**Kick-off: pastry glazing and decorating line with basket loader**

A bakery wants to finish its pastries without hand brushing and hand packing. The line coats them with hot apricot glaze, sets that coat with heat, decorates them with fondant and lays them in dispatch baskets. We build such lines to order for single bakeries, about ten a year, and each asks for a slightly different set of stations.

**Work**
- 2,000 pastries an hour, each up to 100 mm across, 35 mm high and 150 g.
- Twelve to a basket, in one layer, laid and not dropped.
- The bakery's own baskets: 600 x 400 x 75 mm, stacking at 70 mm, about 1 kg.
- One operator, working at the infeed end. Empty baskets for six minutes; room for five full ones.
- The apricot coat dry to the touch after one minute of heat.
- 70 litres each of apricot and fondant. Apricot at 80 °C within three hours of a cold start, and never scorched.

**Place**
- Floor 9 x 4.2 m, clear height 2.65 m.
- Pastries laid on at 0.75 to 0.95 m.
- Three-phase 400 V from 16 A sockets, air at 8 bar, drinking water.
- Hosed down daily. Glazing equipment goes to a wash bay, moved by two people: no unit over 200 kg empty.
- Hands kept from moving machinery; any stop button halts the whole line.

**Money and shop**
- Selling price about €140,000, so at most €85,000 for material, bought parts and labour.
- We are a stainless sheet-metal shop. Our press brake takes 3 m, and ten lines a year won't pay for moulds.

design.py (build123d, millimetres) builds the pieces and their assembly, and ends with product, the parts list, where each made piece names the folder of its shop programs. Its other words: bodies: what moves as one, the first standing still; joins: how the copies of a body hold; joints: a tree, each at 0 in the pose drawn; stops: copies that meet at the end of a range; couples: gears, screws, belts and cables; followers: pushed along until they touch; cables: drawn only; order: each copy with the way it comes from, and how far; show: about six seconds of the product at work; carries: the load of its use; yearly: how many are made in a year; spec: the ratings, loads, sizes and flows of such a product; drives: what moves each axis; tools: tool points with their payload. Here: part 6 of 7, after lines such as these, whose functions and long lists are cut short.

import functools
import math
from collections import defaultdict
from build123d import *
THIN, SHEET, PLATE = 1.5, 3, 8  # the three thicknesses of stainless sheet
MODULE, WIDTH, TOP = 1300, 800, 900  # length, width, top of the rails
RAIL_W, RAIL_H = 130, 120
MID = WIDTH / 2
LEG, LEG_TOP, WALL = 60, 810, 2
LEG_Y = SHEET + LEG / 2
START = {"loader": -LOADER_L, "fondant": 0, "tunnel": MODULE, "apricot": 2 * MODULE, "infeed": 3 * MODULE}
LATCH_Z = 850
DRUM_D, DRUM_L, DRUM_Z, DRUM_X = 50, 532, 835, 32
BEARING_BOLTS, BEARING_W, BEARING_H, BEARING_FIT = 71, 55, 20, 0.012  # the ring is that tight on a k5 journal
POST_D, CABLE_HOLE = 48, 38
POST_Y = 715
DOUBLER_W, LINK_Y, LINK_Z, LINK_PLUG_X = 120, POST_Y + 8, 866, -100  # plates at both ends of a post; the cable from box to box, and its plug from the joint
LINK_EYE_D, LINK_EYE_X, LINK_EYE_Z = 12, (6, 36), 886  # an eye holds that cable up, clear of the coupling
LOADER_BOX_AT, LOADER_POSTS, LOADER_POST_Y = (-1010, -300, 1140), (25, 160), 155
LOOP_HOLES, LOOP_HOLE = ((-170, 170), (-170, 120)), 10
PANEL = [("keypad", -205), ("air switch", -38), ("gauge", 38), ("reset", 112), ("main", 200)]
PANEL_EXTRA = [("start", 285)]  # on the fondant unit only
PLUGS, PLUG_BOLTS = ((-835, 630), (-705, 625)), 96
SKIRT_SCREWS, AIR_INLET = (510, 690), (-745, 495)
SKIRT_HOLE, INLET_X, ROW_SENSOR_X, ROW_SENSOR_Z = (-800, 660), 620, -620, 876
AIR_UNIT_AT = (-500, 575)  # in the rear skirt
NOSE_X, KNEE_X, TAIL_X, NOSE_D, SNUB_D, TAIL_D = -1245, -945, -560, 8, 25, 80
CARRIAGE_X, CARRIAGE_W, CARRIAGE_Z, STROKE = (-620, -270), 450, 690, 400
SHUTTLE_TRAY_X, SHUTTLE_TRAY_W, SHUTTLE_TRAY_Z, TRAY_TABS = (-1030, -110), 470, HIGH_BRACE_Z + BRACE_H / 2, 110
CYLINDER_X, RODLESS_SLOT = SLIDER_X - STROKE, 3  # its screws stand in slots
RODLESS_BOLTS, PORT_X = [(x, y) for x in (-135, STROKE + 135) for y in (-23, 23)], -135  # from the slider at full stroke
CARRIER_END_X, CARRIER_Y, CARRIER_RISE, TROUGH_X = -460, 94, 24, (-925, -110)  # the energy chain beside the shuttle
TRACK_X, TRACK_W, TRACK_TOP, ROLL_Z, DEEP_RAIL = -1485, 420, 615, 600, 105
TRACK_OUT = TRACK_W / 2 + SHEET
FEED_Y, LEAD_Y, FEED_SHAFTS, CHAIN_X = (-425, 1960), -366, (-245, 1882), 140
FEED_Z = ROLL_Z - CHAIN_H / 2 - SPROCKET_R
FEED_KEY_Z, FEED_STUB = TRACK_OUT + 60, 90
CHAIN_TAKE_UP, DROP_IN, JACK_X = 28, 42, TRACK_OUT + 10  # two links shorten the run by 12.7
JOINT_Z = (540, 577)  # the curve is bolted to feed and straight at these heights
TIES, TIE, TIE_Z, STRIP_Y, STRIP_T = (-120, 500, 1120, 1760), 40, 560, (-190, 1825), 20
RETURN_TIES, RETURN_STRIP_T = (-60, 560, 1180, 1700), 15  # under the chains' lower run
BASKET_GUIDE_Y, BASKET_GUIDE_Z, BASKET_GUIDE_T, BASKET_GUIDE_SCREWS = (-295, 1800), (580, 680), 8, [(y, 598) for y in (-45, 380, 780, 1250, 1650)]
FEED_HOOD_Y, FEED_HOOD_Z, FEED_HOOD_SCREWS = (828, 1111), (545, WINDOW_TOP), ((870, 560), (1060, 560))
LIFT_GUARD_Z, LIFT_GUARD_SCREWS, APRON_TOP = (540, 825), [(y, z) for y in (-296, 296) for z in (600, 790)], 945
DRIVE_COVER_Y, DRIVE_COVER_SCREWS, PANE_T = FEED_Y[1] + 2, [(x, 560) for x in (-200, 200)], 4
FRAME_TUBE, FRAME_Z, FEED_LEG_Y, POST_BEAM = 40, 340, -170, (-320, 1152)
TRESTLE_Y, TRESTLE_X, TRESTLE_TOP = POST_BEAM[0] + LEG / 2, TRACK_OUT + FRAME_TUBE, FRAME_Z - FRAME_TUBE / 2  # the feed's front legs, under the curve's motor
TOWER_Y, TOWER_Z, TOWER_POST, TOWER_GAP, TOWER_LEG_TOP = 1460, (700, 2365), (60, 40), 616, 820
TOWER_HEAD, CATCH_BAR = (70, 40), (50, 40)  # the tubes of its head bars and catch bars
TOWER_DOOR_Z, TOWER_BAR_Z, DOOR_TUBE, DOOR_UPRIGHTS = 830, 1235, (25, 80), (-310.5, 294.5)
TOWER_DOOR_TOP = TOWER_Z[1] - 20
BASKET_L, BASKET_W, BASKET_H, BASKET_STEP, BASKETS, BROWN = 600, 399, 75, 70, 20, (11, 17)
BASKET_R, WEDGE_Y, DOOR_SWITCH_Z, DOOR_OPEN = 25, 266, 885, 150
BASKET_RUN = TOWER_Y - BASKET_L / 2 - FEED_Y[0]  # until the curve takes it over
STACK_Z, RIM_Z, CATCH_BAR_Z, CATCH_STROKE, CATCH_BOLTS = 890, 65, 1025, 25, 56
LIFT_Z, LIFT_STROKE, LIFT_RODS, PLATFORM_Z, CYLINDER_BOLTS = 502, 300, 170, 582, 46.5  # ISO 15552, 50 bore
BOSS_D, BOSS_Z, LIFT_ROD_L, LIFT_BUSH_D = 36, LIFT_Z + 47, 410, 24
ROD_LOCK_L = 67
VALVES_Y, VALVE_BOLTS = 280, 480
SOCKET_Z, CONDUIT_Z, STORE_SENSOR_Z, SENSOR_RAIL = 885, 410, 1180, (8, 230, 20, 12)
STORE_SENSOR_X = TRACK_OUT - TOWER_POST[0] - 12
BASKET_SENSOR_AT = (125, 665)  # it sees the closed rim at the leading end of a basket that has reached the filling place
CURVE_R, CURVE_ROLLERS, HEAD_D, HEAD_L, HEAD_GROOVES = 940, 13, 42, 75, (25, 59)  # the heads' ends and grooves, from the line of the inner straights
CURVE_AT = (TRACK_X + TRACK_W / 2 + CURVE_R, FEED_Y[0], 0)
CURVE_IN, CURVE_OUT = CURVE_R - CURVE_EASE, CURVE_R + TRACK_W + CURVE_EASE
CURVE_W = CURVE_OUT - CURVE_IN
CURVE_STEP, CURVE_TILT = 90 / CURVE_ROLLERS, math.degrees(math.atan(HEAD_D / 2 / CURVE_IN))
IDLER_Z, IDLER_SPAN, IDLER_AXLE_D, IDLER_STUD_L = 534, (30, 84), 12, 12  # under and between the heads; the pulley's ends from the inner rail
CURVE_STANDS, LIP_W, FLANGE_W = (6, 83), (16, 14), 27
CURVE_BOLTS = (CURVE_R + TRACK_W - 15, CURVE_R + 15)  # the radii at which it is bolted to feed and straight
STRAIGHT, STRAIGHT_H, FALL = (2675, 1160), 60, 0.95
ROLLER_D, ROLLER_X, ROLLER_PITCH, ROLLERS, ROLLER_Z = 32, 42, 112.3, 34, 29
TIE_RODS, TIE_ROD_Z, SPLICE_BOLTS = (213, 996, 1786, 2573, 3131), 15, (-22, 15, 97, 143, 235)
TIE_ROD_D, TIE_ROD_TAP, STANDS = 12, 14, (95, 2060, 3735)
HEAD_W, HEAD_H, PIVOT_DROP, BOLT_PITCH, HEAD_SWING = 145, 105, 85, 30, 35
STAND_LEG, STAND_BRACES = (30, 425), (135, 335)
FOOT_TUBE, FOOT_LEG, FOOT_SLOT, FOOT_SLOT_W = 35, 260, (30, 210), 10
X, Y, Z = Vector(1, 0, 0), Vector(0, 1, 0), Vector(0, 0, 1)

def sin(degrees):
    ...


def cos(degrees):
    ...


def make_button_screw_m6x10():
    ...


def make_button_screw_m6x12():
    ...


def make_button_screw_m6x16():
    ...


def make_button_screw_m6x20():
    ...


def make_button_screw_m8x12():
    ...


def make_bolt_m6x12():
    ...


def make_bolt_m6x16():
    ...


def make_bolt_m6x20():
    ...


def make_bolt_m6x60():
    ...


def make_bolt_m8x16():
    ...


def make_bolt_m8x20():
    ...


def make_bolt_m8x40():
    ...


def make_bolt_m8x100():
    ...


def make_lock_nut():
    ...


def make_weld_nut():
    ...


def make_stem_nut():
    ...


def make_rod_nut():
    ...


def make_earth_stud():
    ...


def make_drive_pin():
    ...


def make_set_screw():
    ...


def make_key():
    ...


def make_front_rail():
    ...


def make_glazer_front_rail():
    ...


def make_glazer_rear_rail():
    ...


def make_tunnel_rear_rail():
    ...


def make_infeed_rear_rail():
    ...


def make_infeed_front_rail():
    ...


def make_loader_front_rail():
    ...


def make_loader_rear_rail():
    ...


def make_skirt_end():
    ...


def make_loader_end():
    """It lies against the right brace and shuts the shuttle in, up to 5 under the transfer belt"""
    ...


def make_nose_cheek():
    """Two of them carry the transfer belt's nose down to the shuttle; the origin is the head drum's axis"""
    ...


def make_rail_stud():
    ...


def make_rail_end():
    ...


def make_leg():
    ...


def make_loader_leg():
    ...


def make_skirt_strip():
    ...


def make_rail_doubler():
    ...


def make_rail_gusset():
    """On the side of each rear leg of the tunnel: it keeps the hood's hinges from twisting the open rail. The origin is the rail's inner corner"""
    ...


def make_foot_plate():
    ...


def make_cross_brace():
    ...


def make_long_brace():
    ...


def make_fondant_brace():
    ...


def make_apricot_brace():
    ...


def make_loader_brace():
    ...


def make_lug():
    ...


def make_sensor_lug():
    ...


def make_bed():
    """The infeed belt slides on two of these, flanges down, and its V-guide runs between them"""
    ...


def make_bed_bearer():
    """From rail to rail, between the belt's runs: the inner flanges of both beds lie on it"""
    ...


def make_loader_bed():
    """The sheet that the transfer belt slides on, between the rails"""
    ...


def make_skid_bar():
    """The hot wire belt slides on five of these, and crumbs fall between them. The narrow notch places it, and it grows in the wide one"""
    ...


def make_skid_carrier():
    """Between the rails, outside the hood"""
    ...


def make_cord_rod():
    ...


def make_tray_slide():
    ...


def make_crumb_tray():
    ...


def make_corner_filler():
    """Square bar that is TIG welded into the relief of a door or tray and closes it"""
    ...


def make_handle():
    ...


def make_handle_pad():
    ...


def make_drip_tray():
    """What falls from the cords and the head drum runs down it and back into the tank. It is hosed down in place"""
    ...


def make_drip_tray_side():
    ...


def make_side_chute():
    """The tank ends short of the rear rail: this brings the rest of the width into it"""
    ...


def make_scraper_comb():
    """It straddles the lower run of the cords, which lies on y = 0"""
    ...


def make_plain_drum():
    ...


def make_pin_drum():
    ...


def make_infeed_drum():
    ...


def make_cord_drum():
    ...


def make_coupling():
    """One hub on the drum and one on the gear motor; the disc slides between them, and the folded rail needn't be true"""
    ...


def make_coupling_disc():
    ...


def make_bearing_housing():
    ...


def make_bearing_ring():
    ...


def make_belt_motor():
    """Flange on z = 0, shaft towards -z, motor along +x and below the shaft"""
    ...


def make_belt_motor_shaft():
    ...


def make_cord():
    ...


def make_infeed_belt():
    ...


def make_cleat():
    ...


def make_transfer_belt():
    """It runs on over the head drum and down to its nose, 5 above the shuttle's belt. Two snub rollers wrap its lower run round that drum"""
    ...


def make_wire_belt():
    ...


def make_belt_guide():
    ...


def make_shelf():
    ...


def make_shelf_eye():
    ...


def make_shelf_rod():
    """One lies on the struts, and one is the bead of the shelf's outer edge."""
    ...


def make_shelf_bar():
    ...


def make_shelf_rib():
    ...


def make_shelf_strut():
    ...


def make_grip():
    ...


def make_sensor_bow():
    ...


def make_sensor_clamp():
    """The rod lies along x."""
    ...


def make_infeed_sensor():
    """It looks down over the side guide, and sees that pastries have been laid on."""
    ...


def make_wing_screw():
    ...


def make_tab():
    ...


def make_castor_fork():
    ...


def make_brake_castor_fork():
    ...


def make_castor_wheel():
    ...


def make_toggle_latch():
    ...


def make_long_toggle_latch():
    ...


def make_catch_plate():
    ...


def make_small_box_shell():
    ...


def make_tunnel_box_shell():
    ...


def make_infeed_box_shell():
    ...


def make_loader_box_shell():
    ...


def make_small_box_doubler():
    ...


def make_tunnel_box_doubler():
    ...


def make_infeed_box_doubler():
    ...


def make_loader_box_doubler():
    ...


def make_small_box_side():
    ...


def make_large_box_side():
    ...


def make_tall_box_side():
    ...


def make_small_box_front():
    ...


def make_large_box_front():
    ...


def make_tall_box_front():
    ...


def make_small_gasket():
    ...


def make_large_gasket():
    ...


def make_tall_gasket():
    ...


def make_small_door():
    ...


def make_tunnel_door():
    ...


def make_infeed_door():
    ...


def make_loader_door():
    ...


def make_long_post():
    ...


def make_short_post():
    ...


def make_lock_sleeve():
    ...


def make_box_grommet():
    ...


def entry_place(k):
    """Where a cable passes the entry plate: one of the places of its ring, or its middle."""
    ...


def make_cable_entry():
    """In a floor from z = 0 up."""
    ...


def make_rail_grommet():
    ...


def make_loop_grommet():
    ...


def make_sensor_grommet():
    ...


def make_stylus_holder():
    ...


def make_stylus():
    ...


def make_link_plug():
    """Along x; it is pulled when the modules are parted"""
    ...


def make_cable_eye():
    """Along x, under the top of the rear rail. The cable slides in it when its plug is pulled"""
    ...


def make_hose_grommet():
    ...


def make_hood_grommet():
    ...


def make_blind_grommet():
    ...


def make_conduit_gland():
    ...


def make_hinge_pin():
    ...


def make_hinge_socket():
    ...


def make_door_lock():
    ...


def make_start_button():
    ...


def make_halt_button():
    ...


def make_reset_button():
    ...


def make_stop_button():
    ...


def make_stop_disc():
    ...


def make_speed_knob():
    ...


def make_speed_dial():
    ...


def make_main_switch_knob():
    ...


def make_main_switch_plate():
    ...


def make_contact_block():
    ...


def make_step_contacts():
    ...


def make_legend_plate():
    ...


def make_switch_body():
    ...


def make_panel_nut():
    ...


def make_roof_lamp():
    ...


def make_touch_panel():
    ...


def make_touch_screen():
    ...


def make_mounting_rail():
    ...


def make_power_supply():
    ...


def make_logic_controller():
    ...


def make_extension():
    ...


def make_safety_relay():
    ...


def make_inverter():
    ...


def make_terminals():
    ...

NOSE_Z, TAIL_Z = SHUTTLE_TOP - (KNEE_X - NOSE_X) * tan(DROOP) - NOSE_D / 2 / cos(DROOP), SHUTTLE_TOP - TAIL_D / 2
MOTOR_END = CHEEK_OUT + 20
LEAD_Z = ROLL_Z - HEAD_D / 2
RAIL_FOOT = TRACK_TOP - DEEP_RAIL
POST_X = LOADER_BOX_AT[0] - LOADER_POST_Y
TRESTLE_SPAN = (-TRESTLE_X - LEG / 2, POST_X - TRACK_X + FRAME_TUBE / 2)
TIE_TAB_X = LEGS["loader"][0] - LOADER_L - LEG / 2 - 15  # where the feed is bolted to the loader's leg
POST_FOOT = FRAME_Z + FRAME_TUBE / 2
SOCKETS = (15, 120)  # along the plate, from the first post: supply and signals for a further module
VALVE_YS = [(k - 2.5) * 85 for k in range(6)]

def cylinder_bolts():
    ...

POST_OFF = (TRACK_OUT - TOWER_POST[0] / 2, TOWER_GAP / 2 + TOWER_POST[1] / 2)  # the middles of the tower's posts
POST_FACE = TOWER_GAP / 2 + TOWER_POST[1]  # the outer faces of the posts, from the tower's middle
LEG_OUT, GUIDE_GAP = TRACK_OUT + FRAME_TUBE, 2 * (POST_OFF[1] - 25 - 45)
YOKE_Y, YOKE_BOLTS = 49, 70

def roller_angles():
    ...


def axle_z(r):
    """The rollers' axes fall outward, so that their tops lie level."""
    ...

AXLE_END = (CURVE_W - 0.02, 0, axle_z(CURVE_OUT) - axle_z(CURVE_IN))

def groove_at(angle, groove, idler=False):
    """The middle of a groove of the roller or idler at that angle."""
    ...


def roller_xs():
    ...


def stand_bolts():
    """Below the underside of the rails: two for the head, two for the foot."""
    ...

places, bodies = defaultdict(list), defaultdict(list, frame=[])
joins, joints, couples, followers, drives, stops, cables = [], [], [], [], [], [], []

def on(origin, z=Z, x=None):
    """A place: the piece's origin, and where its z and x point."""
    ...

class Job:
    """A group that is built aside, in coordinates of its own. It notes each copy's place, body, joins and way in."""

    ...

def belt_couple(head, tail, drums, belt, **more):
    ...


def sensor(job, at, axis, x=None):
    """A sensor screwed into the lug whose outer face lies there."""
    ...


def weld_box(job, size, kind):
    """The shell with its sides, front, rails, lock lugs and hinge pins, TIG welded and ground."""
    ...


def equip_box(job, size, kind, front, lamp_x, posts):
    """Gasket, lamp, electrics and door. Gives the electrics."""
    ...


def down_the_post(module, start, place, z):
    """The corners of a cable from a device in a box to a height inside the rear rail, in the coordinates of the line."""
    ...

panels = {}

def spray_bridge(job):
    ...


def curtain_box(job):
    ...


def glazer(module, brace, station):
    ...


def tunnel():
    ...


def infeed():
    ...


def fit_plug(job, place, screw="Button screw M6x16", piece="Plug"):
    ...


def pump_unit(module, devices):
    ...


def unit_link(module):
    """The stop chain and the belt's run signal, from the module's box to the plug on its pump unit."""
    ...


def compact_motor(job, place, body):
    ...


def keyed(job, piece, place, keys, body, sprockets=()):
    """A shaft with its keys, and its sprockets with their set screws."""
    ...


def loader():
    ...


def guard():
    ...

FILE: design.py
def tower(job, legs):
    """The basket store, welded on the four rear legs of the feed."""
    frame, posts, guides = job.group("tower", Pos(0, TOWER_Y, 0)), {}, []
    (dx, dy), top = POST_OFF, TOWER_Z[1] - TOWER_HEAD[0] / 2
    for v in (-1, 1):
        face = frame.group(f"face {v}")
        for u in (-1, 1):
            posts[u, v] = face.put("Tower post", (u * dx, v * dy, TOWER_Z[0]), u * X)
        face.put("Tower head bar", on((TOWER_POST[0] / 2 - dx, v * dy, top), X, Z), Z, weld=[posts[-1, v], posts[1, v]])
        face.put("Catch bar", on((-TRACK_OUT, v * (dy + TOWER_POST[1]), CATCH_BAR_Z), X, Z), v * Y, weld=[posts[-1, v], posts[1, v]])
        face.put("Tower apron", on((0, v * (POST_FACE - 2 * WALL) + THIN * (v < 0), 0), -Y), v * Y, weld=[posts[-1, v], posts[1, v]])
        face.put("Catch cover", Rot(0, 0, 90 + 90 * v), v * Y, weld=[posts[-1, v], posts[1, v]])
        face.put("Rear tower panel" if v > 0 else "Front tower panel", on((0, v * POST_FACE + THIN * (v > 0), 0), -Y), v * Y, weld=[posts[-1, v], posts[1, v]])
        guides.append(face.put("Tower guide", on((-TRACK_OUT - SHEET, v * (dy - 25), 0), X), -X, weld=posts[-1, v]))
        frame.fit(face, v * Y)
    for u in (-1, 1):
        frame.put("Tower side bar", on((u * (TRACK_OUT - TOWER_POST[1] / 2), -TOWER_GAP / 2, TOWER_Z[1] - TOWER_POST[0] / 2), Y, Z), Z, weld=[posts[u, -1], posts[u, 1]])
    frame.put("Side apron", on((-TRACK_OUT - SHEET, 0, 0), X), -X, weld=guides)
    frame.put("Sensor rail", on((dx, -POST_FACE, STORE_SENSOR_Z + 10), -Y, Z), -Y, weld=posts[1, -1])
    for place in tower_hinges():
        frame.put("Hinge pin", place, X, weld=posts[1, 1])
    frame.put("Door switch", (TRACK_OUT, -dy - TOWER_POST[1] / 2, DOOR_SWITCH_Z), -Y, weld=posts[1, -1])
    frame.put("Sensor lug", on((dx - TOWER_POST[0] / 2 - 10, -dy - TOWER_POST[1] / 2 + PLATE, STORE_SENSOR_Z), -Y, -X) * Pos(2, 0, 0) * Rot(0, 0, 180), -X, weld=posts[1, -1])
    job.fit(frame, Z, 200)
    joins.extend([posts[corner], legs[corner], "weld"] for corner in posts)
    return posts[1, -1]


def tower_hinges():
    return [Pos(TRACK_OUT + 10, DOOR_UPRIGHTS[1] + DOOR_TUBE[1] / 2 + 4.3, z) * Rot(0, 0, 90) for z in (1000, 2150)]


def tower_door(job, post):
    leaf, x = job.group("tower door", Pos(0, TOWER_Y, 0), "store door"), TRACK_OUT + DOOR_TUBE[0] / 2
    uprights = [leaf.put("Tower door upright", (x, y, TOWER_DOOR_Z)) for y in DOOR_UPRIGHTS]
    rungs = (("Tower door bar", TOWER_DOOR_Z + 30), ("Tower door bar", TOWER_BAR_Z), ("Tower door head", TOWER_DOOR_TOP - DOOR_TUBE[1] / 2))
    bars = [leaf.put(piece, on((x, DOOR_UPRIGHTS[0] + DOOR_TUBE[1] / 2, z), Y), X, weld=uprights) for piece, z in rungs]
    for place in tower_hinges():
        leaf.put("Hinge socket", place, Y, weld=uprights[1])
    leaf.put("Door pane", on((TRACK_OUT - PANE_T, 0, 0), X), -X, glue=bars)
    leaf.put("Door key", (TRACK_OUT, DOOR_UPRIGHTS[0] - DOOR_TUBE[1] / 2, DOOR_SWITCH_Z), -Y, weld=uprights[0])
    job.fit(leaf, [16 * Z, 100 * X])
    leaf.joint("store door", "hinge", tower_hinges()[0].position, Z, range=[0, DOOR_OPEN], lifts_off=True, holds_by="hand")  # shut, the switch's magnet holds it with 50 N
    stops.append({"joint": "store door", "at": 0, "between": [uprights[0], post]})


def lift(job):
    under = job.within(Pos(0, TOWER_Y, 0))
    bridge, top = "Lift bridge-1", LIFT_Z + PLATE
    for y in (-LIFT_RODS, LIFT_RODS):
        under.put("Lift bush", (0, y, top), Z, 60, press=bridge)
    cylinder = under.unit([("Lift cylinder", (0, 0, LIFT_Z)), ("Lift piston", (0, 0, LIFT_Z), "lift")], -Z, 80)
    under.screws("Bolt M8x20", [(x, y, top) for x, y in cylinder_bolts()], Z)
    under.put("Rod nut", (0, 0, BOSS_Z - 8), Z, 60, "lift")
    table = under.group("platform", body="lift")
    platform = table.put("Platform", (0, 0, PLATFORM_Z))
    table.put("Platform boss", (0, 0, BOSS_Z), -Z, weld=platform)
    for y in (-LIFT_RODS, LIFT_RODS):
        table.put("Lift rod", (0, y, PLATFORM_Z - LIFT_ROD_L), -Z, weld=platform)
    under.fit(table, Z, 1900)
    # The platform takes the stack, the catches open, and 20 down they close again on the next basket's wall; its rim lands on them 70 down.
    under.joint("lift", "slide", (0, 0, PLATFORM_Z), Z, range=[0, LIFT_STROKE], after={"basket": TOWER_Y - MID})
    drives.append({"joint": "lift", "by": cylinder, "rated": 820, "peak": 1178, "speed": 100, "brake": True})
    for name, turn in (("front catch", 0), ("rear catch", 180)):
        seat = under.within(Rot(0, 0, turn) * Pos(0, -POST_OFF[1] - TOWER_POST[1], CATCH_BAR_Z - CATCH_BAR[0] / 2))
        door_side = (500 * X).rotate(Axis.Z, turn)
        unit = seat.unit([("Catch cylinder", (0, 0, 0)), ("Catch yoke", (0, 0, 0), name)], -Y, 150)
        seat.screws("Button screw M6x12", [(x, 0, WALL) for x in (-CATCH_BOLTS / 2, CATCH_BOLTS / 2)], Z)
        seat.put("Catch finger", (0, YOKE_Y, -45 - SHEET), [-20 * Z, 150 * Y, door_side], body=name)
        seat.unit([("Button screw M6x12", on((x, YOKE_Y, -45 - SHEET), -Z), name) for x in (-YOKE_BOLTS / 2, YOKE_BOLTS / 2)], [-20 * Z, 150 * Y, door_side])
        seat.joint(name, "slide", (0, YOKE_Y, -28), -Y, range=[0, CATCH_STROKE])
        drives.append({"joint": name, "by": unit, "rated": 180, "peak": 260, "speed": 100})


def feed_trestle(job, post_beam, legs, leg_x):
    """Two stout legs and their beam, under the front of the feed."""
    trestle, z = job.group("trestle", Pos(0, TRESTLE_Y, 0)), TRESTLE_TOP - LEG / 2
    beam = trestle.put("Trestle beam", on((TRESTLE_SPAN[0], 0, z), X))
    arms = {}
    for u, end in zip((-1, 1), TRESTLE_SPAN):
        trestle.put("Trestle cap", on((end, 0, z), u * X), u * X, weld=beam)
        leg = trestle.put("Trestle leg", (u * TRESTLE_X, 0, SHEET), -Z, weld=beam)
        trestle.put("Trestle cap", (u * TRESTLE_X, 0, 0), -Z, weld=leg)
        arms[u] = trestle.put("Trestle arm", on((u * leg_x, LEG / 2, TRESTLE_TOP - FRAME_TUBE / 2), Y), Y, weld=beam)
    job.fit(trestle, -Z)
    joins.append([beam, post_beam, "weld"])
    for u, arm in arms.items():
        joins.append([arm, legs[u, 0], "weld"])
        job.put("Tube plug", on((u * leg_x, FEED_LEG_Y + FRAME_TUBE / 2, TRESTLE_TOP - FRAME_TUBE / 2), Y), Y, 20, press=arm)


def feed():
    job = Job("feed", Pos(TRACK_X, 0, 0))
    rails = {side: job.put(piece, (0, 0, 0), side * X) for side, piece in ((-1, "Left feed rail"), (1, "Right feed rail"))}
    ties = [job.put("Feed tie", (0, y, TIE_Z), Z, weld=list(rails.values())) for y in TIES]
    for y in RETURN_TIES:
        job.put("Feed tie", (0, y, RAIL_FOOT - PLATE), -Z, weld=list(rails.values()))
    for x in (x + side * (15.5 + SHEET / 2) for x in (-CHAIN_X, CHAIN_X) for side in (-1, 1)):
        job.put("Nip guard", on((x - SHEET / 2, 0, 0), X), [-50 * Y, 100 * Z], weld=ties[0])
    job.put("Lift bridge", (0, TOWER_Y, LIFT_Z), -Z, weld=list(rails.values()))
    job.put("Drive floor", (0, 0, RAIL_FOOT - THIN), -Z, weld=list(rails.values()))
    job.put("Sensor post", on((TRACK_OUT, *BASKET_SENSOR_AT), X), X, weld=rails[1])
    for side, rail_copy in rails.items():
        job.put("Tab", on((side * (TRACK_W / 2 - 15), FEED_Y[0], JOINT_Z[0]), Y), -Y, weld=rail_copy)
        job.put("Lug", on((side * DRIVE_COVER_SCREWS[1][0], DRIVE_COVER_Y - PLATE, DRIVE_COVER_SCREWS[1][1]), Y, -side * X), Y, weld=rail_copy)
        for y in (-WEDGE_Y, WEDGE_Y):
            job.put("Centring wedge", Pos(0, TOWER_Y + y, 0) * Rot(0, 0, 90 - 90 * side) * on((0, PLATE / 2, 0), -Y), Z, weld=rail_copy)
    legs, leg_x, beam_x = {}, TRACK_OUT + FRAME_TUBE / 2, POST_X - TRACK_X
    for v, piece, y in ((0, "Feed leg", FEED_LEG_Y), (-1, "Tower leg", TOWER_Y - POST_OFF[1]), (1, "Tower leg", TOWER_Y + POST_OFF[1])):
        for u in (-1, 1):
            legs[u, v] = job.put(piece, Pos(u * leg_x, y, SHEET if v else TRESTLE_TOP) * Rot(0, 0, 90 - 90 * u), u * X, weld=rails[u])
            for lug_y, z in LIFT_GUARD_SCREWS:
                if lug_y * v > 0:
                    job.put("Lug", on((u * (LEG_OUT - THIN), TOWER_Y + lug_y, z), -u * X, v * Y), u * X, weld=legs[u, v])
            if not v:
                job.put("Lug", on((u * JACK_X, y + FRAME_TUBE / 2, FEED_Z), Y, u * X), Y, 30, weld=legs[u, v])
            else:
                job.put("Floor plate", (u * leg_x, y, 0), -Z, weld=legs[u, v])
        job.put("Feed brace", on((-TRACK_OUT, y, FRAME_Z), X), -Y, weld=[legs[-1, v], legs[1, v]])
    arms = [job.put("Beam arm", on((leg_x + FRAME_TUBE / 2, y, FRAME_Z), X), X, weld=legs[1, v]) for v, y in ((0, FEED_LEG_Y), (-1, TOWER_Y - POST_OFF[1]))]
    beam = job.put("Post beam", on((beam_x, POST_BEAM[0], FRAME_Z), Y), X, weld=arms)
    feed_trestle(job, beam, legs, leg_x)
    tie = job.put("Loader tie", on((beam_x + FRAME_TUBE / 2, LEG_Y, FRAME_Z), X), X, weld=beam)
    job.put("Tab", (TIE_TAB_X - TRACK_X, LEG_Y, POST_FOOT - SHEET), X, weld=tie)
    post_ys = [LOADER_BOX_AT[1] + y for y in LOADER_POSTS]
    posts = [job.put("Loader post", (beam_x, y, POST_FOOT), Z, weld=beam) for y in post_ys]
    for post, y in zip(posts, post_ys):
        for way in (X, -X):
            job.put("Conduit gland", on(Vector(beam_x, y, CONDUIT_Z) + way * POST_D / 2, way), way, 12, weld=post)
    job.put("Socket plate", on((beam_x + POST_D / 2, post_ys[0], SOCKET_Z), X), X, weld=posts)
    box = job.within(Pos(Vector(LOADER_BOX_AT) - X * TRACK_X) * Rot(0, 0, 90))
    shell, front = weld_box(box, "tall", "Loader")
    joins.extend([shell, post, "weld"] for post in posts)
    for (u, v), leg in legs.items():
        job.put("Tube plug", (u * leg_x, TOWER_Y + v * POST_OFF[1], TOWER_LEG_TOP) if v else (u * leg_x, FEED_LEG_Y, TRACK_TOP - 10), Z, 20, press=leg)
    for y, way in zip(POST_BEAM, (-Y, Y)):
        job.put("Tube plug", on((beam_x, y, FRAME_Z), way), way, 20, press=beam)
    door_post = tower(job, legs)
    sensor(job, (TRACK_OUT + PLATE, *BASKET_SENSOR_AT), X)
    sensor(job, (STORE_SENSOR_X, TOWER_Y - POST_OFF[1] - TOWER_POST[1] / 2, STORE_SENSOR_Z), -Y)
    job.unit([("Wear strip", (x, 0, TIE_Z + PLATE)) for x in (-CHAIN_X, CHAIN_X)], Z, 60)
    job.screws("Bolt M6x20", [(x, y, TIE_Z) for x in (-CHAIN_X, CHAIN_X) for y in TIES], -Z, travel=95)
    job.unit([("Return strip", (x, 0, RAIL_FOOT)) for x in (-CHAIN_X, CHAIN_X)], Y, 2200)
    job.screws("Bolt M6x20", [(x, y, RAIL_FOOT - PLATE) for x in (-CHAIN_X, CHAIN_X) for y in RETURN_TIES], -Z)
    wheels = {}
    for body, piece, y, z, keys in (("basket feed", "Feed drive shaft", FEED_SHAFTS[1], FEED_Z, (-CHAIN_X, CHAIN_X, FEED_KEY_Z)), ("feed tail", "Feed tail shaft", FEED_SHAFTS[0], FEED_Z, (-CHAIN_X, CHAIN_X)),
                                    ("curve", "Lead roller", LEAD_Y, LEAD_Z, (FEED_KEY_Z,))):
        shaft_job, shaft, sprockets = keyed(job, piece, on((0, y, z), X), keys, body, [k for k in keys if k != FEED_KEY_Z])
        tail = body == "feed tail"
        job.fit(shaft_job, [-DROP_IN * Y, 100 * Z] if tail else Z, 100)
        wheels[body] = sprockets or [shaft]
        for side in (-1, 1):
            if side > 0 and not tail:
                motor = compact_motor(job, on((TRACK_OUT, y, z), X), body)
                drives.append({"joint": body, "by": motor, "rated": 7, "peak": 12, "speed": 558})
            else:
                place, across = on((side * TRACK_OUT, y, z), side * X, Y if tail else Z), Z if tail else Y
                joins.append([job.unit([("Bearing housing", place), ("Bearing ring", place, body)], side * X, 34)[1], shaft, "press"])
                job.unit([("Button screw M6x12", on(Vector(side * TRACK_W / 2, y, z) + across * u, -side * X)) for u in (-BEARING_BOLTS / 2, BEARING_BOLTS / 2)], [-side * 16 * X, *[-60 * Y] * tail, 200 * Z])
        job.joint(body, "hinge", (0, y, z), X)
    job.screws("Bolt M8x100", [(side * JACK_X, FEED_SHAFTS[0] + BEARING_W / 2 + 100, FEED_Z) for side in (-1, 1)], Y, travel=105)
    for side, piece in ((-1, "Basket guide"), (1, "Short basket guide")):
        job.put(piece, on((side * TRACK_W / 2 - BASKET_GUIDE_T * (side > 0), 0, 0), X), [-side * 24 * X, 2300 * Y])
        job.bolt("Button screw M6x20", [(side * (TRACK_W / 2 - BASKET_GUIDE_T), y, z) for y, z in BASKET_GUIDE_SCREWS], -side * X, BASKET_GUIDE_T + SHEET, 24)
    chains = job.unit([("Feed chain", on((x, FEED_SHAFTS[0], FEED_Z), X)) for x in (-CHAIN_X, CHAIN_X)], "wound")
    belt_couple("basket feed", "feed tail", [wheels["basket feed"][0], wheels["feed tail"][0]], chains[0])
    lift(job)
    below = None
    for k in range(BASKETS):
        below = job.put("Brown basket" if k in BROWN else "Black basket", (0, TOWER_Y, STACK_Z + k * BASKET_STEP), [(6 if k else BASKET_STEP) * Z, 500 * X], **({"rests": below} if below else {}))
    basket_copy = job.put("Black basket", (0, TOWER_Y, ROLL_Z), Y, 900, "basket")
    job.joint("basket", "slide", (0, TOWER_Y, ROLL_Z), -Y, range=[0, BASKET_RUN], lifts_off=True, comes_out=True)
    tower_door(job, door_post)
    job.put("Feed hood", (0, 0, 0), [70 * Z, -400 * Y, 400 * Z])
    job.put("Drive cover", (0, 0, 0), [3 * Z, 200 * Y])
    job.screws("Button screw M8x12", [(x, DRIVE_COVER_Y + THIN, z) for x, z in DRIVE_COVER_SCREWS], Y)
    for side in (-1, 1):
        job.bolt("Button screw M6x16", [(side * (TRACK_OUT + THIN), y, z) for y, z in FEED_HOOD_SCREWS], side * X, THIN + SHEET)
        job.put("Lift guard", Pos(0, TOWER_Y, 0) * Rot(0, 0, 90 - 90 * side), side * X)
        job.screws("Button screw M8x12", [(side * LEG_OUT, TOWER_Y + y, z) for y, z in LIFT_GUARD_SCREWS], side * X)
    job.put("Valve island", (beam_x, VALVES_Y, FRAME_Z - FRAME_TUBE / 2), -Z)
    job.screws("Button screw M6x12", [(beam_x, VALVES_Y + v, FRAME_Z - FRAME_TUBE / 2 + WALL) for v in (-VALVE_BOLTS / 2, VALVE_BOLTS / 2)], Z)
    for u in SOCKETS:
        fit_plug(job, on((beam_x + POST_D / 2 + PLATE, post_ys[0] + u, SOCKET_Z), X), "Button screw M6x12")
    panels["loader"] = equip_box(box, "tall", "loader", front, 0, [(x, LOADER_POST_Y) for x in LOADER_POSTS])
    box.unit([("Loop grommet", (u, v, 0)) for u, v in LOOP_HOLES], -Z, 30)
    return job, wheels["curve"][0]


def behind_tower(y, high, low, x, front):
    """The corners of a line from the rear catch, down behind the tower and forward under its door."""
    return [(TRACK_X + 120, y, high), (TRACK_X + 120, y, low), (x, y, low), (x, front, low)]


def down_loader_post(corners, post, place, u, v, z):
    """The corners of a cable from a device in the loader's box to a height in one of its posts, in the coordinates of the line."""
    last, middle = Vector(corners[-1]), Vector(LOADER_POSTS[post], LOADER_POST_Y)
    entry, foot = middle + entry_place(place), middle + Vector(u, v, z - LOADER_BOX_AT[2])
    return [Vector(LOADER_BOX_AT) + Vector(c).rotate(Axis.Z, 90) for c in (*corners, (last.X, last.Y, 90), entry + 40 * Z, entry - 30 * Z, foot)]


def from_device(name, k, deep, level):
    """From under one of the devices in the loader's box to its right wall."""
    start = panels["loader"].under(name, k, deep)
    return [start, (start.X, start.Y, level), (170, start.Y, level)]

def loader_cables():
    """Conduits from the box to the plugs, and from there to the motors, sensors and cylinders."""
    grey, blue, (power, signal), (y0, y1) = "#c4c4c0 rubber", "#2848c0 rubber", PLUGS, (LOADER_BOX_AT[1] + y for y in LOADER_POSTS)
    line.hose(18, grey, ((power[0], -62, power[1] - 60), -Z), ((power[0] - 5, -90, 330), -Z), ((-905, -140, 215), -X), ((-1030, y1, 345), (-1, 0, 1)), ((POST_X + 55, y1, CONDUIT_Z), -X), ((POST_X + POST_D / 2, y1, CONDUIT_Z), -X))
    line.hose(18, grey, ((signal[0], -62, signal[1] - 60), -Z), ((signal[0] - 10, -130, 320), (-0.15, -0.2, -1)), ((-880, -240, 160), -X), ((-1035, y0, 325), (-1, 0, 1.3)), ((POST_X + 55, y0, CONDUIT_Z), -X), ((POST_X + POST_D / 2, y0, CONDUIT_Z), -X))
    terminals, mouth = panels["loader"].under("Terminals"), POST_X + POST_D / 2
    for d, corners, post, u, z in ((10, [terminals], 0, 0, CONDUIT_Z), (8, from_device("Inverter", 3, 24, 305), 1, 0, CONDUIT_Z - 4), (6, from_device("Inverter", 2, 40, 305), 1, 0, CONDUIT_Z + 4)):  # supply, transfer motor, drum motor
        way = down_loader_post(corners, post, None if d == 6 else 1, u, 6 - 9 * (d == 6), z)
        line.wire(d, grey, *way, (mouth, way[-1].Y, z))
    for post, u in enumerate((12, -12)):
        way = down_loader_post([terminals + u * X], post, 4, 0, -11, SOCKET_Z)
        line.wire(6, grey, *way, (mouth + PLATE, way[-1].Y, SOCKET_Z))
    x, z = SKIRT_HOLE
    line.wire(8, grey, (power[0] + 8, 0, power[1]), (power[0] + 8, 45, power[1]), (x, 45, 490), (x, 720, 490), (x, 720, z), (x, WIDTH + 62, z), (x, WIDTH + 62, DRUM_Z - 115))
    fixed, moving, shaft = Vector(CARRIER_END_X - STROKE / 2, CARRIER_Y, SHUTTLE_TRAY_Z + THIN + 9), Vector(CARRIER_END_X, CARRIER_Y, CARRIAGE_Z + PLATE + CARRIER_RISE + 9), Vector(TAIL_X, MID - MOTOR_END, TAIL_Z)
    line.wire(7, grey, (power[0], 0, power[1] + 10), (power[0], 45, power[1] + 10), (fixed.X - 60, CARRIER_Y, fixed.Z + 6), fixed - 15 * X)
    r = (moving.Z - fixed.Z) / 2
    bight = moving + 30 * X - r * Z  # the energy chain with the drum motor's cable in it; its links are left out
    line.hose(16, "black plastic", (fixed + 15 * X, X), (bight - r * Z, X), (bight + r * X, Z), (bight + r * Z, -X), (moving + 15 * X, -X, "shuttle"))
    line.hose(7, grey, (moving - 15 * X, -X, "shuttle"), (shaft - 15 * Y, Y, "shuttle dip"), (shaft + 4 * Y, Y, "shuttle dip"))
    port = Vector(CYLINDER_X + PORT_X, MID, SHUTTLE_TRAY_Z + SHEET)
    line.wire(4, "black rubber", (signal[0] + 8, 0, signal[1]), (signal[0] + 8, 60, signal[1]), (signal[0] + 8, 60, 520), (signal[0] + 8, MID, 520), (port.X + 8, MID, 520), port + 8 * X)
    line.wire(4, "black rubber", (ROW_SENSOR_X, RAIL_W - SHEET - PLATE - 26, ROW_SENSOR_Z), (ROW_SENSOR_X, 60, ROW_SENSOR_Z), (ROW_SENSOR_X, 60, 760), (signal[0], 40, signal[1] - 8), (signal[0], 0, signal[1] - 8))
    x, y = signal[0] - 8, LINK_Y
    line.wire(10, grey, (x, 0, signal[1] + 6), (x, 45, signal[1] + 6), (x, 45, 505), (x, y, 505), (x, y, LINK_Z), (LINK_PLUG_X - 50, y, LINK_Z))
    run = POST_X - 52
    line.wire(8, grey, *down_loader_post(from_device("Inverter", 0, 70, 300), 0, 5, 0, -4, CONDUIT_Z), (TRACK_X + TRACK_OUT + 30, y0, CONDUIT_Z), (TRACK_X + TRACK_OUT + 30, y0, 460), (TRACK_X + TRACK_OUT + 30, LEAD_Y + 36, 460))
    line.wire(8, grey, *down_loader_post(from_device("Inverter", 1, 55, 300), 1, 0, 4, -4, CONDUIT_Z), (run - 34, y1 + 4, CONDUIT_Z), (run - 34, y1 + 60, 390), (run, y1 + 150, 372), (run, 1650, 372), (run, 1750, 290), (run, FEED_SHAFTS[1] - 55, 290), (TRACK_X + TRACK_OUT + 30, FEED_SHAFTS[1], 290), (TRACK_X + TRACK_OUT + 30, FEED_SHAFTS[1], FEED_Z - 160))
    edge, store = TRACK_X + TRACK_OUT + PLATE + 26, Vector(TRACK_X + STORE_SENSOR_X, TOWER_Y - POST_OFF[1] - TOWER_POST[1] / 2 - 26, STORE_SENSOR_Z)
    line.wire(4, "black rubber", (edge, *BASKET_SENSOR_AT), (run + 6, *BASKET_SENSOR_AT), (run + 6, BASKET_SENSOR_AT[0], 300), (POST_X - 25, BASKET_SENSOR_AT[0], 300))
    line.wire(4, "#b06030 rubber", store, store - 45 * Y, (run + 12, store.Y - 45, 1040), (run + 12, store.Y - 45, 300), (run + 12, VALVES_Y + 240, 300), (POST_X - 25, VALVES_Y + 240, 300))
    island = lambda k: [(run - 6 * k, VALVES_Y + 200 - 30 * k, 286), (POST_X - 25, VALVES_Y + 200 - 30 * k, 286)]  # the island's inputs: reed switches and door
    reed_y, switch = POST_OFF[1] + TOWER_POST[1] + 20, Vector(TRACK_X + TRACK_OUT - 20, TOWER_Y - POST_OFF[1] - TOWER_POST[1] / 2 - 25, DOOR_SWITCH_Z)
    line.wire(4, "black rubber", (TRACK_X + 29, TOWER_Y + 12, 286), (run, TOWER_Y + 12, 286), *island(0))
    line.wire(4, "black rubber", (TRACK_X + 42, TOWER_Y - reed_y, 990), (run - 6, TOWER_Y - reed_y - 10, 990), (run - 6, TOWER_Y - reed_y - 10, 286), *island(1))
    line.wire(4, "black rubber", (TRACK_X + 42, TOWER_Y + reed_y, 990), *behind_tower(TOWER_Y + reed_y + 5, 990, 770, run - 12, TOWER_Y + 230), (run - 12, TOWER_Y + 230, 286), *island(2))
    line.wire(4, "black rubber", switch, switch - 60 * Y, (run + 6, switch.Y - 60, switch.Z), (run + 6, switch.Y - 60, 278), (run + 6, VALVES_Y + 100, 278), (POST_X - 25, VALVES_Y + 100, 286))
    line.wire(6, grey, (POST_X - 14, VALVES_Y - 270, 308), (POST_X - 14, -30, 308), (run - 28, -30, 308), (run - 28, -30, CONDUIT_Z),
              (run - 28, y1 - 4, CONDUIT_Z), *down_loader_post(from_device("Extension", 0, 45, 162), 1, 3, -4, -4, CONDUIT_Z)[::-1])
    catch_y, x = POST_OFF[1] + TOWER_POST[1] + 40, POST_X + 72
    ends = [Vector(32.5, 0, LIFT_Z - ROD_LOCK_L - 390), Vector(32.5, 0, LIFT_Z - ROD_LOCK_L - 17), Vector(42, -catch_y, 975), Vector(42, catch_y, 975)]  # lift up, lift down, catches
    for k, y in enumerate(VALVE_YS[::-1]):
        z, y = 290 + 7 * k, VALVES_Y + y
        start = [(POST_X + 50, y, 250), (x, y, 250), (x, y, z)]
        if k < len(ends):
            end, riser = ends[k] + Vector(TRACK_X, TOWER_Y, 0), TRACK_X + TRACK_OUT + FRAME_TUBE + 12
            up = min(end.Y, TOWER_Y + POST_OFF[1] - 50) - 8 * (k == 1)  # clear of the feed motor
            line.wire(6, blue, *start, (x, up, z), (riser, up, z), *(behind_tower(end.Y, end.Z, 755, riser, up)[::-1] if k == 3 else [(riser, up, end.Z)]), end)
        else:  # shuttle out and back
            end = port + Vector(-4, 14 * (k - 4.5), 0)
            line.wire(6, blue, *start, (x, y, 440), (end.X, y, 440), (end.X, end.Y, 440), end)
    y, z = TOWER_Y + 18, LIFT_Z - ROD_LOCK_L / 2  # the rod lock is open only while the island has air
    line.wire(6, blue, (POST_X - 10, VALVES_Y + 270, 300), (POST_X - 10, y, 300), (POST_X - 10, y, z), (TRACK_X + 35, y, z))
    # the air comes from the loader's own air unit, through the skirt, and by a coiled hose to the valves
    inlet, first, last, turns = Vector(AIR_INLET[0], 0, AIR_INLET[1]), Vector(-775, -70, 478), Vector(-1085, -85, 280), 8
    along = (last - first).normalized()
    across, coil = along.cross(Z).normalized(), []
    for k in range(4 * turns + 1):
        out = across * cos(90 * k) + along.cross(across) * sin(90 * k)
        coil.append((first + (last - first) * k / (4 * turns) + out * 30, along.cross(out) + along * 0.25))
    line.hose(8, blue, (inlet + 60 * Y, -Y), (inlet, -Y), *coil, ((POST_X, -60, 280), Y), ((POST_X, VALVES_Y - 270, 295), Y))
    x, y = AIR_UNIT_AT[0] - 45, WIDTH - SHEET - 34
    line.wire(8, blue, inlet + 60 * Y, (inlet.X, y, inlet.Z), (x, y, inlet.Z))
    line.wire(4, "black rubber", (x, y, 560), (signal[0] + 20, y, 560), (signal[0] + 20, 40, 560), (signal[0] + 6, 25, signal[1] - 8), (signal[0] + 6, 0, signal[1] - 8))  # its vent valve
    a, b = (Vector(LOADER_BOX_AT) + Vector(-v, u, 0) for u, v in LOOP_HOLES)
    line.hose(6, "#b04858 rubber", (a + 20 * Z, -Z), (a - 20 * Z, -Z), ((a + b) / 2 - 85 * Z, b - a), (b - 20 * Z, Z), (b + 20 * Z, Z))  # bridge on the spare stop input


# Return

def stand(job, place, height, tilt, rails):
    """Two telescopic legs with tilting heads, under rails whose underside lies at that height."""
    frame, pivot, legs = job.group(f"stand {len(places['Stand leg'])}", place), height - PIVOT_DROP, []
    halves = [Rot(0, 0, turn) * Pos(0, -TRACK_W / 2, 0) for turn in (0, 180)]
    for half in halves:
        legs.append(frame.put("Stand leg", half * Pos(0, FRAME_TUBE / 2, height - STAND_LEG[1])))
    for drop in STAND_BRACES:
        frame.put("Stand brace", on((0, FRAME_TUBE - TRACK_W / 2, height - drop), Y), X, weld=legs)
    for half, lean, rail_copy in zip(halves, (tilt, -tilt), rails):
        side, (upper, lower) = frame.within(half), stand_bolts()
        foot = side.group(f"foot {rail_copy}")
        tube = foot.put("Foot leg", (0, WALL + FOOT_TUBE / 2, SHEET))
        foot.put("Floor plate", (0, WALL + FOOT_TUBE / 2, 0), -Z, weld=tube)
        foot.put("Nut strip", on((0, 2 * WALL, height - sum(lower) / 2), Y), Z, 250)
        side.fit(foot, -Z, 260)
        side.screws("Bolt M8x16", [(0, 0, height - drop) for drop in lower], -Y)
        side.put("Nut strip", on((0, WALL, height - sum(upper) / 2), Y), Z)
        head = side.put("Stand head", Pos(0, -SHEET, pivot) * Rot(0, lean, 0), -Y)
        side.screws("Bolt M8x16", [(0, -SHEET, height - drop) for drop in upper], -Y)
        joins.append([head, rail_copy, "weld"])
    job.fit(frame, -Z, 100)


def curve(lead):
    job = Job("curve", Pos(CURVE_AT) * Rot(0, 0, 180))
    rails, flanges = [], []
    for name in ("Outer", "Inner"):
        rails.append(job.put(f"{name} curve rail", (0, 0, 0)))
        job.put(f"{name} lip", (0, 0, TRACK_TOP - SHEET), Z, weld=rails[-1])
        flanges.append(job.put(f"{name} curve flange", (0, 0, RAIL_FOOT), -Z, weld=rails[-1]))
    for rail_copy, r, side in zip(rails, CURVE_BOLTS, (1, -1)):
        job.put("Curve tab", on((r, 0, JOINT_Z[0]), Y, side * X), -Y, weld=rail_copy)
        job.put("Curve tab", on((0, r, JOINT_Z[1]), X, side * Y), -X, weld=rail_copy)
    idlers = [job.within(Rot(0, 0, a + CURVE_STEP / 2) * on((CURVE_IN, 0, IDLER_Z), X)) for a in roller_angles()[:-1]]
    for seat in idlers:
        seat.put("Idler stud", (0, 0, 0), Z, 30, weld=rails[1])
    for a in CURVE_STANDS:
        stand(job, Rot(0, 0, a) * Pos(CURVE_R + TRACK_W / 2, 0, 0) * Rot(0, 0, 90), RAIL_FOOT, 0, flanges)
    pulleys, belts = [], []
    for k, seat in enumerate(idlers):
        body = f"curve idler {k + 1}"
        pulleys.append((body, seat.unit([("Idler axle", (0, 0, 0)), ("Idler pulley", (0, 0, 0), body)], Z, 30)[1]))
        seat.joint(body, "hinge", (0, 0, sum(IDLER_SPAN) / 2), -Z)

    def link(piece, driver, follower, start, end):
        belts.append(job.copy(piece, on(start, (end - start).cross(Z), end - start)))
        belt_couple(driver[0], follower[0], [driver[1], follower[1]], belts[-1], ratio=1)

    axis = Vector(cos(CURVE_TILT), 0, -sin(CURVE_TILT))
    for k, a in reversed(list(enumerate(roller_angles()))):
        seat, body = job.within(Rot(0, 0, a) * Pos(CURVE_IN, 0, axle_z(CURVE_IN))), f"curve roller {k + 1}"
        _, roller, _ = seat.unit([("Curve axle", (0, 0, 0)), ("Curve roller", on((0, 0, 0), axis), body), ("Curve sleeve", on((0, 0, 0), axis), body)], Z)
        if k == len(pulleys):  # the last one is swung in under the outer lip
            job.steps[-1]["turn"] = {"at": job.point((0, 0, 0)), "axis": job.way(Z), "angle": -round(CURVE_STEP)}
        seat.screws("Bolt M8x16", [(-SHEET, 0, 0)], -X)
        seat.screws("Bolt M8x16", [(CURVE_W + SHEET, 0, AXLE_END[2])], X)
        seat.joint(body, "hinge", (0, 0, 0), -axis)
        if k:
            link("Inner link belt", pulleys[k - 1], (body, roller), groove_at(a - CURVE_STEP / 2, 0, True), groove_at(a, 0))
        else:
            link("Lead belt", ("curve", lead), (body, roller), groove_at(a - CURVE_STEP, 0), groove_at(a, 0))
        if k < len(pulleys):
            link("Outer link belt", (body, roller), pulleys[k], groove_at(a, 1), groove_at(a + CURVE_STEP / 2, 1, True))
    return job, belts


def straight():
    level = Job("straight", Pos(CURVE_AT[0], CURVE_AT[1] - CURVE_R - TRACK_W / 2, 0))
    job, rails, end_x = level.within(Pos(0, 0, TRACK_TOP - STRAIGHT_H) * Rot(0, FALL, 0)), {}, sum(STRAIGHT) - 15
    for side, name in ((1, "rear"), (-1, "front")):
        half = job.group(name)
        rails[side] = [half.put(f"{length} {name} track rail", (0, 0, 0), X) for length in ("Long", "Short")]
        half.put("Tab", on((end_x, side * TRACK_W / 2, STRAIGHT_H + 15), side * Y), Z, weld=rails[side][1])
        half.put("Splice plate", on((0, side * TRACK_W / 2 + SHEET * (side < 0), 0), -Y), Z)
        half.bolt("Bolt M6x16", [(STRAIGHT[0] + u, side * TRACK_OUT, ROLLER_Z) for u in SPLICE_BOLTS], side * Y, 2 * SHEET)
        job.fit(half, side * Y)
        rods = [*((x, TIE_ROD_Z) for x in TIE_RODS), (end_x, STRAIGHT_H + 15)]  # the last one stops the baskets
        if side > 0:
            job.unit([("Tie rod", on((x, -TRACK_W / 2, z), Y)) for x, z in rods], -Y)
            for k, x in enumerate(roller_xs()):
                place, body = on((x, 0, ROLLER_Z), Y), f"roller {k + 1}"
                job.unit([("Roller axle", place), ("Roller", place, body)], -Y, 30)
                job.joint(body, "hinge", (x, 0, ROLLER_Z), Y)
        job.screws("Bolt M6x12", [(x, side * TRACK_OUT, z) for x, z in rods], side * Y)
    for side in (-1, 1):
        level.put("Tab", on((0, side * (TRACK_W / 2 - 15), JOINT_Z[1]), X), -X, weld=rails[side][0])
    for x in STANDS:
        pivot = (Pos(0, 0, TRACK_TOP - STRAIGHT_H) * Rot(0, FALL, 0) * Pos(x, 0, -PIVOT_DROP)).position
        stand(level, Pos(pivot.X, 0, 0), pivot.Z + PIVOT_DROP, FALL, [rails[side][x > STRAIGHT[0]] for side in (-1, 1)])
    return level


# The line

line = Job("line")
loader_job, loader_rails = loader()
line.fit(loader_job)
feed_job, lead_roller = feed()
line.fit(feed_job, -X, 1000)
line.bolt("Bolt M6x16", [(TIE_TAB_X, LEG_Y, POST_FOOT + SHEET)], Z, 2 * SHEET, 30)
guard()
left_rails, left_module = loader_rails, "loader"
for module, build in (("fondant", lambda: glazer("fondant", "Fondant brace", curtain_box)), ("tunnel", tunnel), ("apricot", lambda: glazer("apricot", "Apricot brace", spray_bridge)), ("infeed", infeed)):
    module_job, module_rails = build()
    line.fit(module_job, Y, 1000)
    place = on((START[module], 0, LATCH_Z), -Y)
    line.put("Catch plate", place, -Y, 30, weld=module_rails[0])
    line.put("Long toggle latch" if left_module == "loader" else "Toggle latch", place, -Y, 30, weld=left_rails[0])
    plug = Vector(START[module] + LINK_PLUG_X, LINK_Y, LINK_Z)  # supply and stop chain, from box to box
    left, right = (Vector(START[module] + x, LINK_Y, LINK_EYE_Z) for x in LINK_EYE_X)
    line.wire(10, "grey rubber", *down_the_post(module, panels[module].under("Terminals") + 6 * X, 2, LINK_Z), plug + 300 * X, right + 40 * X, left - 10 * X, plug + 60 * X, plug + 50 * X)
    if left_module != "loader":
        line.wire(10, "grey rubber", *down_the_post(left_module, panels[left_module].under("Terminals") + 18 * X, 1, LINK_Z), plug - 50 * X)
    left_rails, left_module = module_rails, module
inlet = START["infeed"] + INLET_X
line.wire(12, "black rubber", *down_the_post("infeed", panels["infeed"].under("Terminals") + 20 * X, None, 830), (inlet, POST_Y, 830), (inlet, WIDTH, 830))
loader_cables()
curve_job, link_belts = curve(lead_roller)
line.fit(curve_job, -Y, 300)
line.bolt("Bolt M6x16", [(TRACK_X + side * (TRACK_W / 2 - 15), FEED_Y[0] + SHEET, JOINT_Z[0]) for side in (-1, 1)], Y, 2 * SHEET, 17)
line.fit(straight(), X, 300)
line.bolt("Bolt M6x16", [(CURVE_AT[0] + SHEET, CURVE_AT[1] - r, JOINT_Z[1]) for r in CURVE_BOLTS], X, 2 * SHEET, 17)
line.step(link_belts, "wound", 0)  # they are hung on the heads as each roller goes in
for module, devices in (("fondant", PANEL + PANEL_EXTRA), ("apricot", PANEL)):
    line.fit(pump_unit(module, devices), -Y, 900)
    unit_link(module)


def copies(piece, shape):
    return [place * shape for place in places[piece]]


if __name__ == "__main__":
    assembly = Compound(children=[
        *copies("Button screw M6x10", make_button_screw_m6x10()),  # Button screw M6x10
        *copies("Button screw M6x12", make_button_screw_m6x12()),  # Button screw M6x12
        *copies("Button screw M6x16", make_button_screw_m6x16()),  # Button screw M6x16
        *copies("Button screw M6x20", make_button_screw_m6x20()),  # Button screw M6x20
        *copies("Button screw M8x12", make_button_screw_m8x12()),  # Button screw M8x12
        *copies("Bolt M6x12", make_bolt_m6x12()),  # Bolt M6x12
        *copies("Bolt M6x16", make_bolt_m6x16()),  # Bolt M6x16
        *copies("Bolt M6x20", make_bolt_m6x20()),  # Bolt M6x20
        *copies("Bolt M6x60", make_bolt_m6x60()),  # Bolt M6x60
        *copies("Bolt M8x16", make_bolt_m8x16()),  # Bolt M8x16
        *copies("Bolt M8x20", make_bolt_m8x20()),  # Bolt M8x20
        *copies("Bolt M8x40", make_bolt_m8x40()),  # Bolt M8x40
        *copies("Bolt M8x100", make_bolt_m8x100()),  # Bolt M8x100
        *copies("Lock nut", make_lock_nut()),  # Lock nut
        *copies("Weld nut", make_weld_nut()),  # Weld nut
        *copies("Stem nut", make_stem_nut()),  # Stem nut
        *copies("Rod nut", make_rod_nut()),  # Rod nut
        *copies("Earth stud", make_earth_stud()),  # Earth stud
        *copies("Drive pin", make_drive_pin()),  # Drive pin
        *copies("Set screw", make_set_screw()),  # Set screw
        *copies("Key", make_key()),  # Key
        *copies("Front rail", make_front_rail()),  # Front rail
        *copies("Glazer front rail", make_glazer_front_rail()),  # Glazer front rail
        *copies("Glazer rear rail", make_glazer_rear_rail()),  # Glazer rear rail
        *copies("Tunnel rear rail", make_tunnel_rear_rail()),  # Tunnel rear rail
        *copies("Infeed rear rail", make_infeed_rear_rail()),  # Infeed rear rail
        *copies("Infeed front rail", make_infeed_front_rail()),  # Infeed front rail
        *copies("Loader front rail", make_loader_front_rail()),  # Loader front rail
        *copies("Loader rear rail", make_loader_rear_rail()),  # Loader rear rail
        *copies("Skirt end", make_skirt_end()),  # Skirt end
        *copies("Loader end", make_loader_end()),  # Loader end
        *copies("Nose cheek", make_nose_cheek()),  # Nose cheek
        *copies("Rail stud", make_rail_stud()),  # Rail stud
        *copies("Rail end", make_rail_end()),  # Rail end
        *copies("Leg", make_leg()),  # Leg
        *copies("Loader leg", make_loader_leg()),  # Loader leg
        *copies("Skirt strip", make_skirt_strip()),  # Skirt strip
        *copies("Rail doubler", make_rail_doubler()),  # Rail doubler
        *copies("Rail gusset", make_rail_gusset()),  # Rail gusset
        *copies("Foot plate", make_foot_plate()),  # Foot plate
        *copies("Cross brace", make_cross_brace()),  # Cross brace
        *copies("Long brace", make_long_brace()),  # Long brace
        *copies("Fondant brace", make_fondant_brace()),  # Fondant brace
        *copies("Apricot brace", make_apricot_brace()),  # Apricot brace
        *copies("Loader brace", make_loader_brace()),  # Loader brace
        *copies("Lug", make_lug()),  # Lug
        *copies("Sensor lug", make_sensor_lug()),  # Sensor lug
        *copies("Bed", make_bed()),  # Bed
        *copies("Bed bearer", make_bed_bearer()),  # Bed bearer
        *copies("Loader bed", make_loader_bed()),  # Loader bed
        *copies("Skid bar", make_skid_bar()),  # Skid bar
        *copies("Skid carrier", make_skid_carrier()),  # Skid carrier
        *copies("Cord rod", make_cord_rod()),  # Cord rod
        *copies("Tray slide", make_tray_slide()),  # Tray slide
        *copies("Crumb tray", make_crumb_tray()),  # Crumb tray
        *copies("Corner filler", make_corner_filler()),  # Corner filler
        *copies("Handle", make_handle()),  # Handle
        *copies("Handle pad", make_handle_pad()),  # Handle pad
        *copies("Drip tray", make_drip_tray()),  # Drip tray
        *copies("Drip tray side", make_drip_tray_side()),  # Drip tray side
        *copies("Side chute", make_side_chute()),  # Side chute
        *copies("Scraper comb", make_scraper_comb()),  # Scraper comb
        *copies("Plain drum", make_plain_drum()),  # Plain drum
        *copies("Pin drum", make_pin_drum()),  # Pin drum
        *copies("Infeed drum", make_infeed_drum()),  # Infeed drum
        *copies("Cord drum", make_cord_drum()),  # Cord drum
        *copies("Coupling", make_coupling()),  # Coupling
        *copies("Coupling disc", make_coupling_disc()),  # Coupling disc
        *copies("Bearing housing", make_bearing_housing()),  # Bearing housing
        *copies("Bearing ring", make_bearing_ring()),  # Bearing ring
        *copies("Belt motor", make_belt_motor()),  # Belt motor
        *copies("Belt motor shaft", make_belt_motor_shaft()),  # Belt motor shaft
        *copies("Cord", make_cord()),  # Cord
        *copies("Infeed belt", make_infeed_belt()),  # Infeed belt
        *copies("Cleat", make_cleat()),  # Cleat
        *copies("Transfer belt", make_transfer_belt()),  # Transfer belt
        *copies("Wire belt", make_wire_belt()),  # Wire belt
        *copies("Belt guide", make_belt_guide()),  # Belt guide
        *copies("Shelf", make_shelf()),  # Shelf
        *copies("Shelf eye", make_shelf_eye()),  # Shelf eye
        *copies("Shelf rod", make_shelf_rod()),  # Shelf rod
        *copies("Shelf bar", make_shelf_bar()),  # Shelf bar
        *copies("Shelf rib", make_shelf_rib()),  # Shelf rib
        *copies("Shelf strut", make_shelf_strut()),  # Shelf strut
        *copies("Grip", make_grip()),  # Grip
        *copies("Sensor bow", make_sensor_bow()),  # Sensor bow
        *copies("Sensor clamp", make_sensor_clamp()),  # Sensor clamp
        *copies("Infeed sensor", make_infeed_sensor()),  # Infeed sensor
        *copies("Wing screw", make_wing_screw()),  # Wing screw
        *copies("Tab", make_tab()),  # Tab
        *copies("Castor fork", make_castor_fork()),  # Castor fork
        *copies("Brake castor fork", make_brake_castor_fork()),  # Brake castor fork
        *copies("Castor wheel", make_castor_wheel()),  # Castor wheel
        *copies("Toggle latch", make_toggle_latch()),  # Toggle latch
        *copies("Long toggle latch", make_long_toggle_latch()),  # Long toggle latch
        *copies("Catch plate", make_catch_plate()),  # Catch plate
        *copies("Small box shell", make_small_box_shell()),  # Small box shell
        *copies("Tunnel box shell", make_tunnel_box_shell()),  # Tunnel box shell
        *copies("Infeed box shell", make_infeed_box_shell()),  # Infeed box shell
        *copies("Loader box shell", make_loader_box_shell()),  # Loader box shell
        *copies("Small box doubler", make_small_box_doubler()),  # Small box doubler
        *copies("Tunnel box doubler", make_tunnel_box_doubler()),  # Tunnel box doubler
        *copies("Infeed box doubler", make_infeed_box_doubler()),  # Infeed box doubler
        *copies("Loader box doubler", make_loader_box_doubler()),  # Loader box doubler
        *copies("Small box side", make_small_box_side()),  # Small box side
        *copies("Large box side", make_large_box_side()),  # Large box side
        *copies("Tall box side", make_tall_box_side()),  # Tall box side
        *copies("Small box front", make_small_box_front()),  # Small box front
        *copies("Large box front", make_large_box_front()),  # Large box front
        *copies("Tall box front", make_tall_box_front()),  # Tall box front
        *copies("Small gasket", make_small_gasket()),  # Small gasket
        *copies("Large gasket", make_large_gasket()),  # Large gasket
        *copies("Tall gasket", make_tall_gasket()),  # Tall gasket
        *copies("Small door", make_small_door()),  # Small door
        *copies("Tunnel door", make_tunnel_door()),  # Tunnel door
        *copies("Infeed door", make_infeed_door()),  # Infeed door
        *copies("Loader door", make_loader_door()),  # Loader door
        *copies("Long post", make_long_post()),  # Long post
        *copies("Short post", make_short_post()),  # Short post
        *copies("Lock sleeve", make_lock_sleeve()),  # Lock sleeve
        *copies("Box grommet", make_box_grommet()),  # Box grommet
        *copies("Cable entry", make_cable_entry()),  # Cable entry
        *copies("Rail grommet", make_rail_grommet()),  # Rail grommet
        *copies("Loop grommet", make_loop_grommet()),  # Loop grommet
        *copies("Sensor grommet", make_sensor_grommet()),  # Sensor grommet
        *copies("Stylus holder", make_stylus_holder()),  # Stylus holder
        *copies("Stylus", make_stylus()),  # Stylus
        *copies("Link plug", make_link_plug()),  # Link plug
        *copies("Cable eye", make_cable_eye()),  # Cable eye
        *copies("Hose grommet", make_hose_grommet()),  # Hose grommet
        *copies("Hood grommet", make_hood_grommet()),  # Hood grommet
        *copies("Blind grommet", make_blind_grommet()),  # Blind grommet
        *copies("Conduit gland", make_conduit_gland()),  # Conduit gland
        *copies("Hinge pin", make_hinge_pin()),  # Hinge pin
        *copies("Hinge socket", make_hinge_socket()),  # Hinge socket
        *copies("Door lock", make_door_lock()),  # Door lock
        *copies("Start button", make_start_button()),  # Start button
        *copies("Halt button", make_halt_button()),  # Halt button
        *copies("Reset button", make_reset_button()),  # Reset button
        *copies("Stop button", make_stop_button()),  # Stop button
        *copies("Stop disc", make_stop_disc()),  # Stop disc
        *copies("Speed knob", make_speed_knob()),  # Speed knob
        *copies("Speed dial", make_speed_dial()),  # Speed dial
        *copies("Main switch knob", make_main_switch_knob()),  # Main switch knob
        *copies("Main switch plate", make_main_switch_plate()),  # Main switch plate
        *copies("Contact block", make_contact_block()),  # Contact block
        *copies("Step contacts", make_step_contacts()),  # Step contacts
        *copies("Legend plate", make_legend_plate()),  # Legend plate
        *copies("Switch body", make_switch_body()),  # Switch body
        *copies("Panel nut", make_panel_nut()),  # Panel nut
        *copies("Roof lamp", make_roof_lamp()),  # Roof lamp
        *copies("Touch panel", make_touch_panel()),  # Touch panel
        *copies("Touch screen", make_touch_screen()),  # Touch screen
        *copies("Mounting rail", make_mounting_rail()),  # Mounting rail
        *copies("Power supply", make_power_supply()),  # Power supply
        *copies("Logic controller", make_logic_controller()),  # Logic controller
        *copies("Extension", make_extension()),  # Extension
        *copies("Safety relay", make_safety_relay()),  # Safety relay
        *copies("Inverter", make_inverter()),  # Inverter

        *copies("Terminals", make_terminals()),  # Terminals
